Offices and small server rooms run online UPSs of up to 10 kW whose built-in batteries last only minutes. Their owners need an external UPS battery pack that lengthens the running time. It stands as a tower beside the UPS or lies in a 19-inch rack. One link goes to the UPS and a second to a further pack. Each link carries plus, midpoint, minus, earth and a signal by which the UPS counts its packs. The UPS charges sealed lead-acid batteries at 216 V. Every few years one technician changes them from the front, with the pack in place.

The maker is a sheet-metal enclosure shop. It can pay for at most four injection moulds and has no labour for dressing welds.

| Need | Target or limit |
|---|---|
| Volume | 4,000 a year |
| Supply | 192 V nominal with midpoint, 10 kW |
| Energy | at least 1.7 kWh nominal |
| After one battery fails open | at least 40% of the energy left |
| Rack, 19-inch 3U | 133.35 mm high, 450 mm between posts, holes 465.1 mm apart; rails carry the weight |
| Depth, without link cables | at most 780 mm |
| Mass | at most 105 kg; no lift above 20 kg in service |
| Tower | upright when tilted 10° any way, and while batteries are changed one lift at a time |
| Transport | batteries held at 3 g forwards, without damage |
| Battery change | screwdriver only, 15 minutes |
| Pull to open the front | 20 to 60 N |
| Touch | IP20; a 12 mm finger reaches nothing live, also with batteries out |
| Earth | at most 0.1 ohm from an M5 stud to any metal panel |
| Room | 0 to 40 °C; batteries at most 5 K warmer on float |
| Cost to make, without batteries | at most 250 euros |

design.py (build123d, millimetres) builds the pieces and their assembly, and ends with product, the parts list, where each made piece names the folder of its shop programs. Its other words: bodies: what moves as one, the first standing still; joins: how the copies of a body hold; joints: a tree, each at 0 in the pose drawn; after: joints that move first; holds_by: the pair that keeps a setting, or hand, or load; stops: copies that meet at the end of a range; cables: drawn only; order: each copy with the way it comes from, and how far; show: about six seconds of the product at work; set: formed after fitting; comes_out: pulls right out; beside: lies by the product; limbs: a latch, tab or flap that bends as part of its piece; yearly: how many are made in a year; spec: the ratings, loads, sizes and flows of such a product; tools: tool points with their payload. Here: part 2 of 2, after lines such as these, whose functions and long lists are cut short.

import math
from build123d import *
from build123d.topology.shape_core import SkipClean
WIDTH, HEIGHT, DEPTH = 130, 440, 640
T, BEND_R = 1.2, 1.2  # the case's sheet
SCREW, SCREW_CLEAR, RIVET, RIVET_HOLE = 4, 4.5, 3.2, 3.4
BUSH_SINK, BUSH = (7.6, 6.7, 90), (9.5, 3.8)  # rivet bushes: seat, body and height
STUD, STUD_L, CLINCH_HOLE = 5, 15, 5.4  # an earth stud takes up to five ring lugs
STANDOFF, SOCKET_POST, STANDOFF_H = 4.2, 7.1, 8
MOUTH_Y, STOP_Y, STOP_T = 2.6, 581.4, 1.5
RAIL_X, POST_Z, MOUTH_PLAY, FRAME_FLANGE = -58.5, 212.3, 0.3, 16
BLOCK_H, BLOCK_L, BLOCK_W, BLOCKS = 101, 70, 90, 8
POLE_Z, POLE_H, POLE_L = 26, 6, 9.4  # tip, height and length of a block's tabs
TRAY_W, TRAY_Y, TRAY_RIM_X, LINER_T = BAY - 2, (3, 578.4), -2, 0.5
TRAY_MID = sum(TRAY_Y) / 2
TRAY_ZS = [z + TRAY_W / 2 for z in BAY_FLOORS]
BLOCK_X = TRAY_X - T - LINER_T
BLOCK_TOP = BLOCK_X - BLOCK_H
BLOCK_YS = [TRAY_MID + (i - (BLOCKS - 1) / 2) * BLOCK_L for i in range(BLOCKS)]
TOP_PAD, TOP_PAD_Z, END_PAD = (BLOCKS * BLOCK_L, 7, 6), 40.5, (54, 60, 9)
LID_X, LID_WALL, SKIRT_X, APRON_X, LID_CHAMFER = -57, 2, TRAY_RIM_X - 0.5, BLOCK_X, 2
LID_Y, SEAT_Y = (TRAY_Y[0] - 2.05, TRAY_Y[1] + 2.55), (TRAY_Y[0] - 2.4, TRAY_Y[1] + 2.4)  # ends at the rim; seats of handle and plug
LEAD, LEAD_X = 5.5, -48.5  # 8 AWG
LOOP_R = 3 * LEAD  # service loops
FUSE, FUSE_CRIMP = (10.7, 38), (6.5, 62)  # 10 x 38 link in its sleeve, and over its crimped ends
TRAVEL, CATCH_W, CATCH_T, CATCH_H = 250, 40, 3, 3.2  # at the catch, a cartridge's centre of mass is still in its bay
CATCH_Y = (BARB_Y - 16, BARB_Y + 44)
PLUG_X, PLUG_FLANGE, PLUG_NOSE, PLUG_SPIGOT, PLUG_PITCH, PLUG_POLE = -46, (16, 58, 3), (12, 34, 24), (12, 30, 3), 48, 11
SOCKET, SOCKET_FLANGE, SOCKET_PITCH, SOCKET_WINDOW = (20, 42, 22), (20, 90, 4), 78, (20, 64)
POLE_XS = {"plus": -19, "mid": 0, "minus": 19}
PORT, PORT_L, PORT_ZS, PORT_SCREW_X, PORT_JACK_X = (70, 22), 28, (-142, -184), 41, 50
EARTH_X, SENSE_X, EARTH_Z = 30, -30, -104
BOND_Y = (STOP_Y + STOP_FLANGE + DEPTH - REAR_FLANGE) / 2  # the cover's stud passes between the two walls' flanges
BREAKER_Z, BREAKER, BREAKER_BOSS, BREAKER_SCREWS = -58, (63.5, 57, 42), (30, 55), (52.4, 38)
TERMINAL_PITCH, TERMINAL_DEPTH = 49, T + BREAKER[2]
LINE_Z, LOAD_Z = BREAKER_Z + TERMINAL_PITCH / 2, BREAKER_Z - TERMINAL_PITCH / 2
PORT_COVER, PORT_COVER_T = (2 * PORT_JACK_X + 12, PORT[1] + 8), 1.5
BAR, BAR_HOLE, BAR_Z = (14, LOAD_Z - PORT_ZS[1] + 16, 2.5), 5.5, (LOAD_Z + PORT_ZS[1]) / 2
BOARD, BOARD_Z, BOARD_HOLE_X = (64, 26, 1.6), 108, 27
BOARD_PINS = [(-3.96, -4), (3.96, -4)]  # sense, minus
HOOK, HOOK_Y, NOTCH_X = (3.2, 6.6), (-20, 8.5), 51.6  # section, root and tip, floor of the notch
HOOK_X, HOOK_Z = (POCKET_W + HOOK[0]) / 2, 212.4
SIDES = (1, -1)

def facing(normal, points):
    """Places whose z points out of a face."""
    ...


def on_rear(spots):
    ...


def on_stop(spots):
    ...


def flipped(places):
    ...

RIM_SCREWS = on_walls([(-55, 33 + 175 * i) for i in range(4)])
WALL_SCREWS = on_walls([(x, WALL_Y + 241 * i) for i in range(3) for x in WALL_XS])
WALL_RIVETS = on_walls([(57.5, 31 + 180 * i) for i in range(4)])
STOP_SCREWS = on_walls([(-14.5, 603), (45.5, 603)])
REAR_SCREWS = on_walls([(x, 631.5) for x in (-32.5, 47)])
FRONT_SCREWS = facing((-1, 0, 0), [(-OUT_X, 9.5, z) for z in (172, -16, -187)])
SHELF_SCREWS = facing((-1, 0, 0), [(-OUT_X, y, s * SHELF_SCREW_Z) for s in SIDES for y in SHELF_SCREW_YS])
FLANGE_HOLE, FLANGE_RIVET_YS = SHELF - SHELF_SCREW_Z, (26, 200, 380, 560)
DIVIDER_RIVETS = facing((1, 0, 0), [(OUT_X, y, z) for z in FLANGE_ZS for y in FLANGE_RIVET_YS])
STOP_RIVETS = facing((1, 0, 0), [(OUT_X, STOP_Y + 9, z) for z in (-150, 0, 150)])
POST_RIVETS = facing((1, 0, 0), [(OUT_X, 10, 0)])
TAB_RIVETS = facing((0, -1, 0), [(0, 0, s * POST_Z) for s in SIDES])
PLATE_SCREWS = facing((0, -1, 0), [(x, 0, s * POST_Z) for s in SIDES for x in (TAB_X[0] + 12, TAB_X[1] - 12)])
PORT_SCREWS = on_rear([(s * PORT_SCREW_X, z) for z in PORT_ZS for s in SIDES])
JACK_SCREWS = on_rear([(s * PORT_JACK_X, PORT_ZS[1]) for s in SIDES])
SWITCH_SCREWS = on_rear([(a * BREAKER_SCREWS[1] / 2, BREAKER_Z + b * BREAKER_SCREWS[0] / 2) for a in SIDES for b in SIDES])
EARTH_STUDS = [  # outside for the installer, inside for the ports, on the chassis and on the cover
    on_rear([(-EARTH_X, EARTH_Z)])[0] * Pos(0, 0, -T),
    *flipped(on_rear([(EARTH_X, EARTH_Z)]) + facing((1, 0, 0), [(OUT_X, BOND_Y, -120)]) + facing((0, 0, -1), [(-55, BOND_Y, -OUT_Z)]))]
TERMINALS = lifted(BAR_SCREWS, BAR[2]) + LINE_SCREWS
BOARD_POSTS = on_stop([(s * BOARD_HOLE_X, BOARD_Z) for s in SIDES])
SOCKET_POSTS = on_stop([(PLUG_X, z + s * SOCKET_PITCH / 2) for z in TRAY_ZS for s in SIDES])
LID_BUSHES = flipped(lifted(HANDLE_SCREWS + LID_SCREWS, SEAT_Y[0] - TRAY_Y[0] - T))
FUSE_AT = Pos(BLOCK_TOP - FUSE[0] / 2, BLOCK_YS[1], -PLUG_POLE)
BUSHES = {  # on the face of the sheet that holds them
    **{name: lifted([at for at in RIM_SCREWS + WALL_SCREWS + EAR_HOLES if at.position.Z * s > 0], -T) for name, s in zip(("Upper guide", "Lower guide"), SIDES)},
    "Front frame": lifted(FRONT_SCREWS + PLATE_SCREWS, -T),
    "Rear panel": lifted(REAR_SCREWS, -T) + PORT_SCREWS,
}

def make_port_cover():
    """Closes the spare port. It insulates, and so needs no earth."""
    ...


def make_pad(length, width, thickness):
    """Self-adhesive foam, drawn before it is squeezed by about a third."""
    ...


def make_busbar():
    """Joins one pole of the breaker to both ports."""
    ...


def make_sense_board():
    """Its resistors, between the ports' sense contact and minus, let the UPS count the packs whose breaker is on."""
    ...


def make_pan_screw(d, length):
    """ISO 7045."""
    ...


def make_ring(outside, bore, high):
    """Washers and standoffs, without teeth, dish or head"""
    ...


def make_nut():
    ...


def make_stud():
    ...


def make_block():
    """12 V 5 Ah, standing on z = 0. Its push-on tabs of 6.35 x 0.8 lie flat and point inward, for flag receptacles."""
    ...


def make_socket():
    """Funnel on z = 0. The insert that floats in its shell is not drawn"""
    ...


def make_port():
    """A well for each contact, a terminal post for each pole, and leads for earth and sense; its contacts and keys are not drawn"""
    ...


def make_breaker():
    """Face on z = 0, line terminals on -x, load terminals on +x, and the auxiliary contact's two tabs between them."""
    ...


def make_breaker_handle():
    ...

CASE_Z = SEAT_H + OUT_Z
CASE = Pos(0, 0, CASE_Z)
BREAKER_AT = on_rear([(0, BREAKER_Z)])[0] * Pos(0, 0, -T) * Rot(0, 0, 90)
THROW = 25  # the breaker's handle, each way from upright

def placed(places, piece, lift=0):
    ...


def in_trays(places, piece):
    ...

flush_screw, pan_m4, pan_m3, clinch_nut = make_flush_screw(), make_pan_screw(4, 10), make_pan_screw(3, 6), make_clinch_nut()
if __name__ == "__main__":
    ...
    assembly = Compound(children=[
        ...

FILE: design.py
        *in_trays([Pos(BLOCK_X, y, 0) * Rot(0, -90, 0) for y in BLOCK_YS], make_block()),  # Battery block
        *in_trays(facing((-1, 0, 0), [(BLOCK_TOP, TRAY_MID, s * TOP_PAD_Z) for s in SIDES]), make_pad(*TOP_PAD)),  # Top pad
        *in_trays([at for s in SIDES for at in facing((0, s, 0), [(TRAY_RIM_X + END_PAD[0] / 2, TRAY_Y[s < 0] + s * T, 0)])], make_pad(*END_PAD)),  # End pad

        *placed(SOCKET_POSTS, make_ring(SOCKET_POST, SCREW, STANDOFF_H)),  # Socket standoff
        *placed(on_stop([(PLUG_X, z) for z in TRAY_ZS]), make_socket(), STANDOFF_H),  # Docking socket
        *placed(SOCKET_POSTS, pan_m4, STANDOFF_H + SOCKET_FLANGE[2]),  # Socket screw
        *placed(BOARD_POSTS, make_ring(STANDOFF, 3, STANDOFF_H)),  # Standoff
        *placed(on_stop([(0, BOARD_Z)]), make_sense_board(), STANDOFF_H),  # Sense board
        *placed(BOARD_POSTS, pan_m3, STANDOFF_H + BOARD[2]),  # Board screw
        *placed([BREAKER_AT], make_breaker()),  # Breaker
        *placed([BREAKER_AT * Pos(0, 0, -4) * Rot(0, -THROW, 0)], make_breaker_handle()),  # Breaker handle
        *placed(SWITCH_SCREWS, pan_m3),  # Breaker screw
        *placed(on_rear([(0, z) for z in PORT_ZS]), make_port()),  # DC port
        *placed(PORT_SCREWS, make_pan_screw(4, 8), 1.6),  # Port screw
        *placed(on_rear([(0, PORT_ZS[1])]), make_port_cover(), 5),  # Port cover
        *placed(JACK_SCREWS, make_pan_screw(4, 6), 5 + PORT_COVER_T),  # Jack screw
        *placed(on_rear([(x, BAR_Z) for x in POLE_XS.values()]), make_busbar(), -TERMINAL_DEPTH - BAR[2]),  # Busbar
        *placed(TERMINALS, make_ring(11, 5.3, 1.2)),  # Terminal washer
        *placed(TERMINALS, make_pan_screw(5, 12), 1.2),  # Terminal screw
        *placed(EARTH_STUDS, make_stud()),  # Earth stud
        *placed(EARTH_STUDS, make_ring(10, 5.3, 1), T),  # Earth washer
        *placed(EARTH_STUDS, make_nut(), T + 1),  # Earth nut
    ])


def made(folder, material, finish):
    return {"folder": folder, "material": material, "finish": finish}


def male(d, pitch, start, end):
    return [{"male": True, "d": d, "pitch": pitch, "from": [0, 0, start], "to": [0, 0, end]}]


def female(d, pitch, spots, start, end):
    return [{"male": False, "d": d, "pitch": pitch, "from": [x, y, start], "to": [x, y, end]} for x, y in spots]


def some(name, last, first=1):
    return [f"{name}-{i}" for i in range(first, last + 1)]


def put(copies, way, travel=30):
    return {"put": copies, "from": way, "travel": travel}


def fasten(name, places, first=1):
    """One step for each side that these fasteners come from."""
    ways = [tuple(round(v) for v in at.z_axis.direction) for at in places]
    return [put([f"{name}-{first + i}" for i, w in enumerate(ways) if w == way], way, 15) for way in dict.fromkeys(ways)]


def bushes(sheet):
    """The copies of the rivet bush that this sheet holds."""
    owners = [name for name, places in BUSHES.items() for _ in places]
    return [f"Rivet bush-{n}" for n, name in enumerate(owners, 1) if name == sheet]


def bushed(sheet, *steps):
    first = int(bushes(sheet)[0].split("-")[1])
    return {"group": sheet, "steps": [{"put": [f"{sheet}-1"]}, *fasten("Rivet bush", flipped(BUSHES[sheet]), first), *steps]}


def cable(d, colour, *stations):
    """Stations are (body, point in the case, direction)."""
    return {"d": d, "finish": f"{colour} plastic", "through": [[body, [x, y, z + CASE_Z], way] for body, (x, y, z), way in stations]}


def service_loop(centre, ways, rise=0):
    """Points and directions a quarter turn apart; at each the lead bends toward the next of the ways."""
    return [(Vector(centre) - Vector(inward) * LOOP_R + (0, 0, rise * k), way) for k, (way, inward) in enumerate(zip(ways, ways[1:]))]


FRONT, REAR, LEFT, RIGHT, UP, DOWN = (0, -1, 0), (0, 1, 0), (-1, 0, 0), (1, 0, 0), (0, 0, 1), (0, 0, -1)
BAYS = (1, 2, 3, 4)
UNDO, PRESS, OUT = 8 * 360, 5, STOP_Y + 30
PLATE_OFF, BEZEL_OFF = OUT + 50, OUT + 120


def cartridge_wiring(n):
    """Seven jumpers between blocks that face alternate ways, and both leads to the plug, the long one through the fuse: 96 V."""
    def wire(colour, *stations):
        return cable(LEAD, colour, *[(f"cartridge {n}", (x, y, TRAY_ZS[n - 1] + z), REAR) for x, y, z in stations])

    x, tab, plug = BLOCK_TOP - 3.5, POLE_Z - 1, SEAT_Y[1] - PLUG_SPIGOT[2]
    fuse_in, fuse_out = [FUSE_AT.position + (0, s * FUSE_CRIMP[1] / 2, 0) for s in (-1, 1)]
    # The short lead lies in a loop, so that the lid lifts clear of the tabs with the plug in its window
    z = TRAY_ZS[n - 1]
    loop = service_loop((x, BLOCK_YS[-1] - 2 * LOOP_R, z + tab / 2), (FRONT, DOWN, REAR, UP))
    plus = [((x, BLOCK_YS[-1], z + tab), FRONT), *loop, ((LEAD_X, plug, z + PLUG_POLE), REAR)]
    return [
        *[wire("blue", *[(x, y, -(-1) ** i * tab) for y in BLOCK_YS[i:i + 2]]) for i in range(BLOCKS - 1)],
        wire("black", (x, BLOCK_YS[0], tab), fuse_in),
        wire("black", fuse_out, *[(BLOCK_TOP - LEAD / 2, y, -PLUG_POLE) for y in (BLOCK_YS[2], BLOCK_YS[-1])], (LEAD_X, plug, -PLUG_POLE)),
        cable(LEAD, "red", *[(f"cartridge {n}", p, way) for p, way in plus]),
    ]

def harness():
    """Two strings of two cartridges meet on the breaker, which opens plus, midpoint and minus; busbars go on to the ports."""
    def wire(d, colour, *stations):
        return cable(d, colour, *[("case", p, way) for p, way in stations])

    def socket(n, pole, way=REAR):
        return (PLUG_X, STOP_Y + STANDOFF_H + SOCKET[2], TRAY_ZS[n] + pole * PLUG_POLE), way

    def port(n, x, way=REAR):
        return (x, DEPTH - PORT_L, PORT_ZS[n]), way

    def stud(n, way, side=-1):
        """A lead arrives along way, or with side 1 leaves along it."""
        return (EARTH_STUDS[n] * Pos(0, 0, 4.5)).position + Vector(way) * 4 * side, way

    wires, lug_y = [], DEPTH - TERMINAL_DEPTH - 2
    for first, way in ((0, DOWN), (2, UP)):
        leads = ((socket(first, 1), "red", "plus"), (socket(first + 1, 1), "blue", "mid"), (socket(first + 1, -1), "black", "minus"))
        for k, (start, colour, pole) in enumerate(leads):
            lane = [((PLUG_X + 7 - 7 * k, 631, z), way) for z in (start[0][2] + 20 * way[2], -18 * way[2])]
            bow = (POLE_XS[pole], 602 + 3 * first, -4 - 3 * first), (0, -0.5, -1)
            wires.append(wire(LEAD, colour, start, *lane, bow, ((POLE_XS[pole], lug_y, LINE_Z + 5), DOWN)))
        wires.append(wire(LEAD, "blue", socket(first, -1), ((PLUG_X, 618, sum(TRAY_ZS[first:first + 2]) / 2), DOWN), socket(first + 1, 1, FRONT)))
    wires += [wire(LEAD, "green", socket(n, 0), ((PLUG_X - 10, 620, sum(TRAY_ZS[n:n + 2]) / 2), DOWN), socket(n + 1, 0, FRONT)) for n in range(3)]
    # The earth leads from sockets and chassis have slack, so that the rear panel is wired before it goes in
    wires.append(wire(LEAD, "green", socket(2, 0), ((PLUG_X + 9, 624, EARTH_Z + 10), DOWN), ((-10, 612, EARTH_Z - 18), RIGHT), stud(1, (1, 1, 1))))
    wires += [wire(6, "green", port(n, EARTH_X, FRONT), ((EARTH_X + 12 + 7 * n, 606, EARTH_Z - 22), UP), stud(1, (-1, 1, 0))) for n in (0, 1)]
    wires.append(wire(6, "green", stud(2, (-1, 0, 1), 1), ((EARTH_X + 25, 601, EARTH_Z + 20), UP), ((EARTH_X + 19, 618, EARTH_Z + 42), REAR), stud(1, (-1, 0, -1))))
    # The cover's lead lies in a loop, so that it is bolted on with the cover off
    loop = service_loop((-10, 605, -211), (RIGHT, FRONT, LEFT, REAR, RIGHT, FRONT), rise=2)
    wires.append(wire(LEAD, "green", stud(3, (1, 0, 1), 1), *loop, ((EARTH_X, BOND_Y, -204), RIGHT), ((EARTH_X + 18, 626, PORT_ZS[0]), UP), stud(1, (-1, 0, 1))))
    sense, minus = [((x, STOP_Y + STANDOFF_H + BOARD[2] + 1, BOARD_Z - across), REAR) for x, across in BOARD_PINS]
    common, contact = [((POLE_XS["minus"], lug_y - 1, BREAKER_Z + s * 4), LEFT) for s in SIDES]
    wires += [
        wire(1.6, "white", sense, ((SENSE_X - 2, 618, 60), DOWN), ((SENSE_X - 2, 603, EARTH_Z), DOWN), port(0, SENSE_X)),
        wire(1.6, "white", port(0, SENSE_X, FRONT), port(1, SENSE_X)),
        wire(1.6, "black", minus, ((EARTH_X + 4, 618, 60), DOWN), ((EARTH_X + 4, lug_y, LINE_Z), DOWN), common),
        wire(1.6, "black", (contact[0], DOWN), ((POLE_XS["minus"], lug_y - 1, LOAD_Z + 5), DOWN)),
    ]
    return wires


def cartridge_steps(n):
    def own(name, each=2):
        return some(name, each * n, each * (n - 1) + 1)

    return [
        {"put": [f"Tray-{n}"]},
        *fasten("Lid bush", LID_BUSHES, 4 * n - 3),
        {"put": [f"Tray liner-{n}"], "path": [(0, 0.4, 0), (-70, 0, 0), (0, -10, 0), (-60, 0, 0)]},
        put(own("End pad"), LEFT, 120),
        *[put([block], LEFT, 120) for block in own("Battery block", BLOCKS)],
        put([*own("Top pad"), f"Fuse-{n}"], LEFT),
        put([f"Lid-{n}"], LEFT, 120),
        put([f"Cartridge plug-{n}"], REAR),
        put(own("Lid washer"), REAR),
        put(own("Lid screw"), REAR),
        put([f"Pull handle-{n}"], FRONT),
        put(own("Handle screw"), FRONT, 45),
    ]


BLACK, ZINC = "#242426 paint", "zinc steel"
FLUSH = {"bought": "countersunk screw M4x5, 120 degree head for thin sheet, with locking patch", "material": "steel", "finish": "blackened steel", "threads": male(4, 0.7, -1.2, -5)}
BLIND = {"bought": "countersunk blind rivet ISO 15980 3.2 x 6", "material": "steel", "finish": "blackened steel", "set": True}
CAPTIVE = {"bought": "captive panel screw M4 in a knurled self-clinching retainer", "material": "steel", "finish": "blackened steel"}
SWITCH = {"bought": "DC circuit breaker, 3 poles with auxiliary contact, 70 A 440 V", "material": "bakelite"}
RIVETED = ["Front frame-1"] * 3 + ["Upper guide-1"] * 4 + ["Lower guide-1"] * 4
RIVETED_DIVIDERS = [f"Divider-{i}" for i in (1, 2, 4, 3) for _ in FLANGE_RIVET_YS]

product = {
    "name": "External UPS battery pack, 192 V 10 Ah, 3U, as a tower",
    "yearly": 4000,
    "pieces": {
        "Chassis": made("chassis", "steel DC01", BLACK),
        "Cover": made("cover", "steel DC01", BLACK),
        "Upper guide": made("upper_guide", "galvanised steel DX51D", ZINC),
        "Lower guide": made("lower_guide", "galvanised steel DX51D", ZINC),
        "Divider": made("divider", "galvanised steel DX51D", ZINC),
        "Front frame": made("front_frame", "steel DC01", BLACK),
        "Stop wall": made("stop_wall", "galvanised steel DX51D", ZINC),
        "Rear panel": made("rear_panel", "steel DC01", BLACK),
        "Retaining plate": made("retaining_plate", "steel DC01", "#0a0a0b paint"),  # matt, behind the grille
        "Slide strip": made("slide_strip", "ABS V0", "black plastic"),
        "Port cover": made("port_cover", "PC V0", "black plastic"),
        "Grille": {**made("grille", "steel DC01", BLACK), "set": True},
        "Bezel": made("bezel", "PC-ABS V0", "#242426 plastic"),
        "Foot": made("foot", "ABS", "#18181a plastic"),
        "Rack ear": made("rack_ear", "steel DC01", BLACK),
        "Tray": made("tray", "galvanised steel DX51D", ZINC),
        "Tray liner": made("tray_liner", "PP V0", "black plastic"),
        "Lid": made("lid", "PC-ABS V0", "#0a0a0b plastic"),
        "Top pad": made("top_pad", "foam", "dark grey foam"),
        "End pad": made("end_pad", "foam", "dark grey foam"),
        "Busbar": made("busbar", "copper", "tin"),
        "Sense board": made("sense_board", "FR4", "green plastic"),
        "Battery block": {"bought": "sealed lead-acid battery 12 V 5 Ah, 90 x 70 x 101", "material": "ABS", "finish": "grey plastic", "grams": 2000},
        "Cartridge plug": {"bought": "blind-mate drawer plug, 2 poles and leading earth, keyed, touch-safe, 75 A 600 V", "material": "PC V0", "finish": "yellow plastic", "grams": 30},
        "Docking socket": {"bought": "blind-mate drawer socket, 2 poles and leading earth, keyed, touch-safe, float 2, 75 A 600 V", "material": "PC V0", "finish": "yellow plastic", "grams": 40},
        "Pull handle": {"bought": "bridge handle, 72 centres, 36 high", "material": "PA6-GF30", "finish": "black plastic", "grams": 25},
        "DC port": {"bought": "DC panel socket, 3 poles with earth and sense, keyed, touch-safe, 75 A 600 V", "material": "PC V0", "finish": "dark grey plastic", "grams": 110,
                    "threads": female(4, 0.7, [(s * PORT_JACK_X, 0) for s in SIDES], 5, 0) + female(5, 0.8, [(x, 0) for x in POLE_XS.values()], -TERMINAL_DEPTH, 12 - TERMINAL_DEPTH)},
        "Breaker": {**SWITCH, "finish": "black plastic", "grams": 300,
                    "threads": female(3, 0.5, [(a * BREAKER_SCREWS[0] / 2, b * BREAKER_SCREWS[1] / 2) for a in SIDES for b in SIDES], 0, -6)
                    + female(5, 0.8, [(s * TERMINAL_PITCH / 2, y) for s in SIDES for y in POLE_XS.values()], -BREAKER[2], 12 - BREAKER[2])},
        "Breaker handle": {**SWITCH, "finish": "white plastic", "grams": 12},
        "Fuse": {"bought": "in-line fuse 10 x 38 in a glass-fibre sleeve, 60 A 500 V DC", "material": "ceramic", "finish": "white plastic", "grams": 15},
        "Cover screw": FLUSH, "Guide screw": FLUSH, "Wall screw": FLUSH,
        "Lid screw": {"bought": "ISO7045 M4x10"},
        "Handle screw": {"bought": "ISO7045 M4x12"},
        "Ear screw": {"bought": "ISO7380 M4x10"},
        "Rivet bush": {"bought": "serrated rivet bush M4, for 1.2 sheet", "material": "steel", "finish": ZINC, "set": True, "threads": female(4, 0.7, [(0, 0)], 0, -T - BUSH[1])},
        "Divider bush": {"bought": "CLINCH M4"},
        "Stop bush": {"bought": "CLINCH M4"},
        "Lid bush": {"bought": "CLINCH M4"},
        "Rivet": BLIND, "Stop rivet": BLIND, "Divider rivet": BLIND,
        "Screw retainer": CAPTIVE,
        "Captive screw": {**CAPTIVE, "threads": male(4, 0.7, -4.5, -10)},
        "Socket screw": {"bought": "ISO7045 M4x10"},
        "Terminal screw": {"bought": "ISO7045 M5x12"},
        "Terminal washer": {"bought": "conical spring washer DIN 6796 M5", "material": "steel", "finish": ZINC},
        "Board screw": {"bought": "ISO7045 M3x6"},
        "Breaker screw": {"bought": "ISO7045 M3x6"},
        "Port screw": {"bought": "ISO7045 M4x8"},
        "Jack screw": {"bought": "ISO7045 M4x6"},
        "Lid washer": {"bought": "toothed washer M4", "material": "steel", "finish": ZINC},
        "Socket standoff": {"bought": "STANDOFF M4x8"},
        "Standoff": {"bought": "STANDOFF M3x8"},
        "Earth stud": {"bought": f"STUD M5x{STUD_L}"},
        "Earth washer": {"bought": "toothed washer M5", "material": "steel", "finish": ZINC},
        "Earth nut": {"bought": "ISO4032 M5"},
    },
    "bodies": {
        "case": ["Chassis-1"],
        "bezel": ["Bezel-1", "Grille-1"],
        "plate": ["Retaining plate-1", *some("Screw retainer", 4)],
        "handle": ["Breaker handle-1"],
        **{f"screw {n}": [f"Captive screw-{n}"] for n in BAYS},
        **{f"cartridge {n}": [copy for step in cartridge_steps(n) for copy in step["put"]] for n in BAYS},
    },
    "joins": [
        *[["Chassis-1", foot, "rests"] for foot in some("Foot", 4)],
        ["Grille-1", "Bezel-1", "stake"],  # its eight lugs are folded over
        # Blind rivets are upset by their mandrels through both sheets, and bushes are flared
        *[[rivet, sheet, "stake"] for rivet, sheet in zip(some("Rivet", len(RIVETED)), RIVETED)],
        *[[rivet, "Stop wall-1", "stake"] for rivet in some("Stop rivet", len(STOP_RIVETS))],
        *[[rivet, sheet, "stake"] for rivet, sheet in zip(some("Divider rivet", len(DIVIDER_RIVETS)), RIVETED_DIVIDERS)],
        *[[copy, f"{sheet}-1", "stake"] for sheet in BUSHES for copy in bushes(sheet)],
        # Retainers, nuts, standoffs and studs are self-clinching: the sheet flows into their grooves
        *[[copy, "Retaining plate-1", "press"] for copy in some("Screw retainer", 4)],
        *[[copy, f"Divider-{n}", "press"] for copy, n in zip(some("Divider bush", 4), (1, 1, 4, 4))],
        *[[copy, f"Tray-{n}", "press"] for n in BAYS for copy in some("Lid bush", 4 * n, 4 * n - 3)],
        *[[copy, "Stop wall-1", "press"] for copy in some("Stop bush", 4) + some("Standoff", 2) + some("Socket standoff", 8)],
        *[[copy, sheet, "press"] for copy, sheet in zip(some("Earth stud", 4), ("Rear panel-1", "Rear panel-1", "Chassis-1", "Cover-1"))],
        *[[copy, sheet, "glue"] for copy, sheet in zip(some("Slide strip", 16), ["Chassis-1"] * 8 + ["Cover-1"] * 8)],
        *[[f"End pad-{2 * n - k}", f"Tray-{n}", "glue"] for n in BAYS for k in (0, 1)],
        *[[f"Top pad-{2 * n - k}", f"Battery block-{BLOCKS * n}", "glue"] for n in BAYS for k in (0, 1)],  # they stick to all eight blocks
    ],
    "joints": [
        {"name": "breaker", "type": "hinge", "on": "case", "moves": "handle", "at": [0, DEPTH - T - 4, CASE_Z + BREAKER_Z], "axis": LEFT, "range": [0, 2 * THROW], "holds_by": ["Breaker handle-1", "Breaker-1"]},
        # All four hooks hold the bezel; bezel and plate are lifted away once they are free
        {"name": "bezel", "type": "slide", "on": "case", "moves": "bezel", "at": [0, 0, CASE_Z], "axis": FRONT, "range": [0, BEZEL_OFF], "comes_out": True, "holds_by": ["hook 1", "Front frame-1"]},
        {"name": "plate", "type": "slide", "on": "case", "moves": "plate", "at": [0, 0, CASE_Z], "axis": FRONT, "range": [0, PLATE_OFF], "comes_out": True, "after": {"bezel": BEZEL_OFF, **{f"screw {n}": UNDO for n in BAYS}}},
        # The screws leave their threads, but stay captive in the plate and go with it
        *[{"name": f"screw {n}", "type": "screw", "on": "case", "moves": f"screw {n}", "at": list((CASE * at).position), "axis": FRONT, "pitch": 0.7, "range": [0, UNDO], "comes_out": True, "after": {"bezel": BEZEL_OFF}} for n, at in zip(BAYS, PLATE_SCREWS)],
        *[{"name": f"cartridge {n}", "type": "slide", "on": "case", "moves": f"cartridge {n}", "at": [0, 0, CASE_Z + z], "axis": FRONT, "range": [0, OUT], "comes_out": True,
           "after": {"bezel": BEZEL_OFF, "plate": PLATE_OFF, f"catch {n}": PRESS}} for n, z in zip(BAYS, TRAY_ZS)],
    ],
    # Each catch also stops its cartridge at TRAVEL, against the frame's rail, and is pressed only there
    "stops": [{"joint": f"cartridge {n}", "at": 0, "between": [f"Tray-{n}", "Stop wall-1"]} for n in BAYS],
    "limbs": [{"name": f"catch {n}", "of": f"Lid-{n}", "box": [[LID_X - CATCH_H - 1, CATCH_Y[0] - 0.5, -CATCH_W / 2 - 0.5], [LID_X + CATCH_T + 0.5, CATCH_Y[1], CATCH_W / 2 + 0.5]],
               "at": [LID_X + CATCH_T / 2, CATCH_Y[1], 0], "axis": UP, "range": [0, PRESS]} for n in BAYS]
    + [{"name": f"hook {n}", "of": "Bezel-1", "box": [[a * HOOK_X - 2.5, HOOK_Y[0], b * HOOK_Z - 4], [a * HOOK_X + 2.5, HOOK_Y[1] + 0.5, b * HOOK_Z + 4]],
        "at": [a * HOOK_X, HOOK_Y[0], b * HOOK_Z], "axis": [0, 0, a], "range": [0, 3.5]} for n, (a, b) in enumerate([(a, b) for a in SIDES for b in SIDES], 1)],
    # Ring lugs, flag receptacles and the link cable to the UPS are not drawn
    "cables": [wire for n in BAYS for wire in cartridge_wiring(n)] + harness(),
    # Studs and bushes go in before coating, and the wiring before the cover; a plug's leads go through its window before the lid is lowered
    "order": [
        {"group": "case", "steps": [
            {"put": ["Chassis-1"]},
            put(["Earth stud-3"], RIGHT),
            put(["Earth washer-3"], LEFT),
            put(["Earth nut-3"], LEFT),
            put(some("Slide strip", 8), LEFT),
            bushed("Front frame"),
            put(["@Front frame"], LEFT, 140),
            bushed("Upper guide"),
            bushed("Lower guide"),
            *[{"group": f"shelf {n}", "steps": [{"put": [f"Divider-{n}"]}, put(some("Divider bush", k + 1, k), RIGHT)]} for n, k in ((1, 1), (4, 3))],
            put(["@Upper guide", "@Lower guide"], REAR, 650),
            put(["@shelf 1", "Divider-2", "Divider-3", "@shelf 4"], REAR, 650),
            {"group": "Stop wall", "steps": [
                {"put": ["Stop wall-1"]},
                *fasten("Stop bush", flipped(STOP_SCREWS)),
                put(some("Standoff", 2) + some("Socket standoff", 8), FRONT),
                put(some("Docking socket", 4) + ["Sense board-1"], REAR),
                put(some("Socket screw", 8) + some("Board screw", 2), REAR),
            ]},
            {"put": ["@Stop wall"], "path": [(0, 6, 0), (-140, 0, 0)]},
            *fasten("Rivet", TAB_RIVETS + POST_RIVETS + WALL_RIVETS),
            *fasten("Stop rivet", STOP_RIVETS),
            *fasten("Divider rivet", DIVIDER_RIVETS),
            *fasten("Guide screw", WALL_SCREWS),
            bushed(
                "Rear panel",
                put(["Earth stud-1"], FRONT),
                put(["Earth stud-2"], REAR),
                *fasten("Earth washer", EARTH_STUDS[:2]),
                *fasten("Earth nut", EARTH_STUDS[:2]),
                put(["Breaker-1", "Breaker handle-1"], FRONT),
                put(some("DC port", 2), REAR, 40),
                put(some("Breaker screw", 4) + some("Port screw", 4), REAR),
                put(["Port cover-1"], REAR),
                put(some("Jack screw", 2), REAR),
                put(some("Busbar", 3), FRONT),
                put(some("Terminal washer", len(TERMINALS)), FRONT),
                put(some("Terminal screw", len(TERMINALS)), FRONT),
            ),
            put(["@Rear panel"], REAR, 60),
            *fasten("Wall screw", STOP_SCREWS + REAR_SCREWS),
            {"group": "cover", "steps": [{"put": ["Cover-1"]}, put(["Earth stud-4"], DOWN), put(["Earth washer-4"], UP), put(["Earth nut-4"], UP), put(some("Slide strip", 16, 9), RIGHT)]},
            put(["@cover"], LEFT),
            *fasten("Cover screw", RIM_SCREWS + FRONT_SCREWS + SHELF_SCREWS),
        ]},
        *[{"group": f"stand {k}", "steps": [{"put": [f"Foot-{2 * k - 1}"]}, put([f"Foot-{2 * k}"], UP)]} for k in (1, 2)],
        put(["@stand 1", "@stand 2"], UP),
        put(["@case"], UP, 110),
        *[step for n in BAYS for step in ({"group": f"cartridge {n}", "steps": cartridge_steps(n)}, put([f"@cartridge {n}"], FRONT, OUT))],
        {"group": "plate", "steps": [{"put": ["Retaining plate-1"]}, *[put([f"Screw retainer-{n}", f"Captive screw-{n}"], FRONT) for n in BAYS]]},
        put(["@plate"], FRONT, 40),
        {"group": "bezel", "steps": [{"put": ["Bezel-1"]}, put(["Grille-1"], FRONT)]},
        put(["@bezel"], FRONT, 50),
        put(some("Rack ear", 2) + some("Ear screw", 8), UP),
    ],
    "show": [
        {"move": {"breaker": 2 * THROW}, "seconds": 0.4},
        {"move": {"bezel": BEZEL_OFF}, "seconds": 1.2},
        {"move": {f"screw {n}": UNDO for n in BAYS}, "seconds": 0.6},
        {"move": {"plate": PLATE_OFF}, "seconds": 1},
        {"move": {"cartridge 2": TRAVEL - 1}, "seconds": 1.2},
        {"move": {"catch 2": PRESS}, "seconds": 0.3},
        {"move": {"cartridge 2": OUT}, "seconds": 1.3},
    ],
    "beside": some("Rack ear", 2) + some("Ear screw", 8),
    "spec": {
        "volts": 192, "watts": 10000, "ip": 20, "grams": 91000,  # watts: what it delivers to the UPS
        # Earth lead and ears. With its ears on, the case also has the face of rack 19 3U
        "mates": [["Earth stud-1", "M5"], [bushes("Upper guide")[-1], "M4"], [bushes("Lower guide")[-1], "M4"]],
        # The grip is reached once bezel and plate are off
        "swap": {"pull": FRONT, "grip": "Pull handle-1", "release": "catch 1", "tools": True, "undo": some("Captive screw", 4)},
        "loads": [  # a plug mated; a cartridge pulled against its catch, and lifted by its handle; all four at 3 g
            {"on": "Docking socket-2", "newtons": 80, "way": REAR},
            {"on": "Front frame-1", "newtons": 200, "way": FRONT, "at": [RAIL_X - 1, 2 * T, CASE_Z + TRAY_ZS[0]]},
            {"on": "Pull handle-1", "newtons": 180, "way": FRONT},
            {"on": "Retaining plate-1", "newtons": 2100, "way": FRONT},
        ],
        "amps": {copy: 65 for copy in some("Busbar", 3)},
        "live": {copy: 216 for copy in some("Busbar", 3) + some("Terminal screw", len(TERMINALS)) + some("Terminal washer", len(TERMINALS))},
    },
}
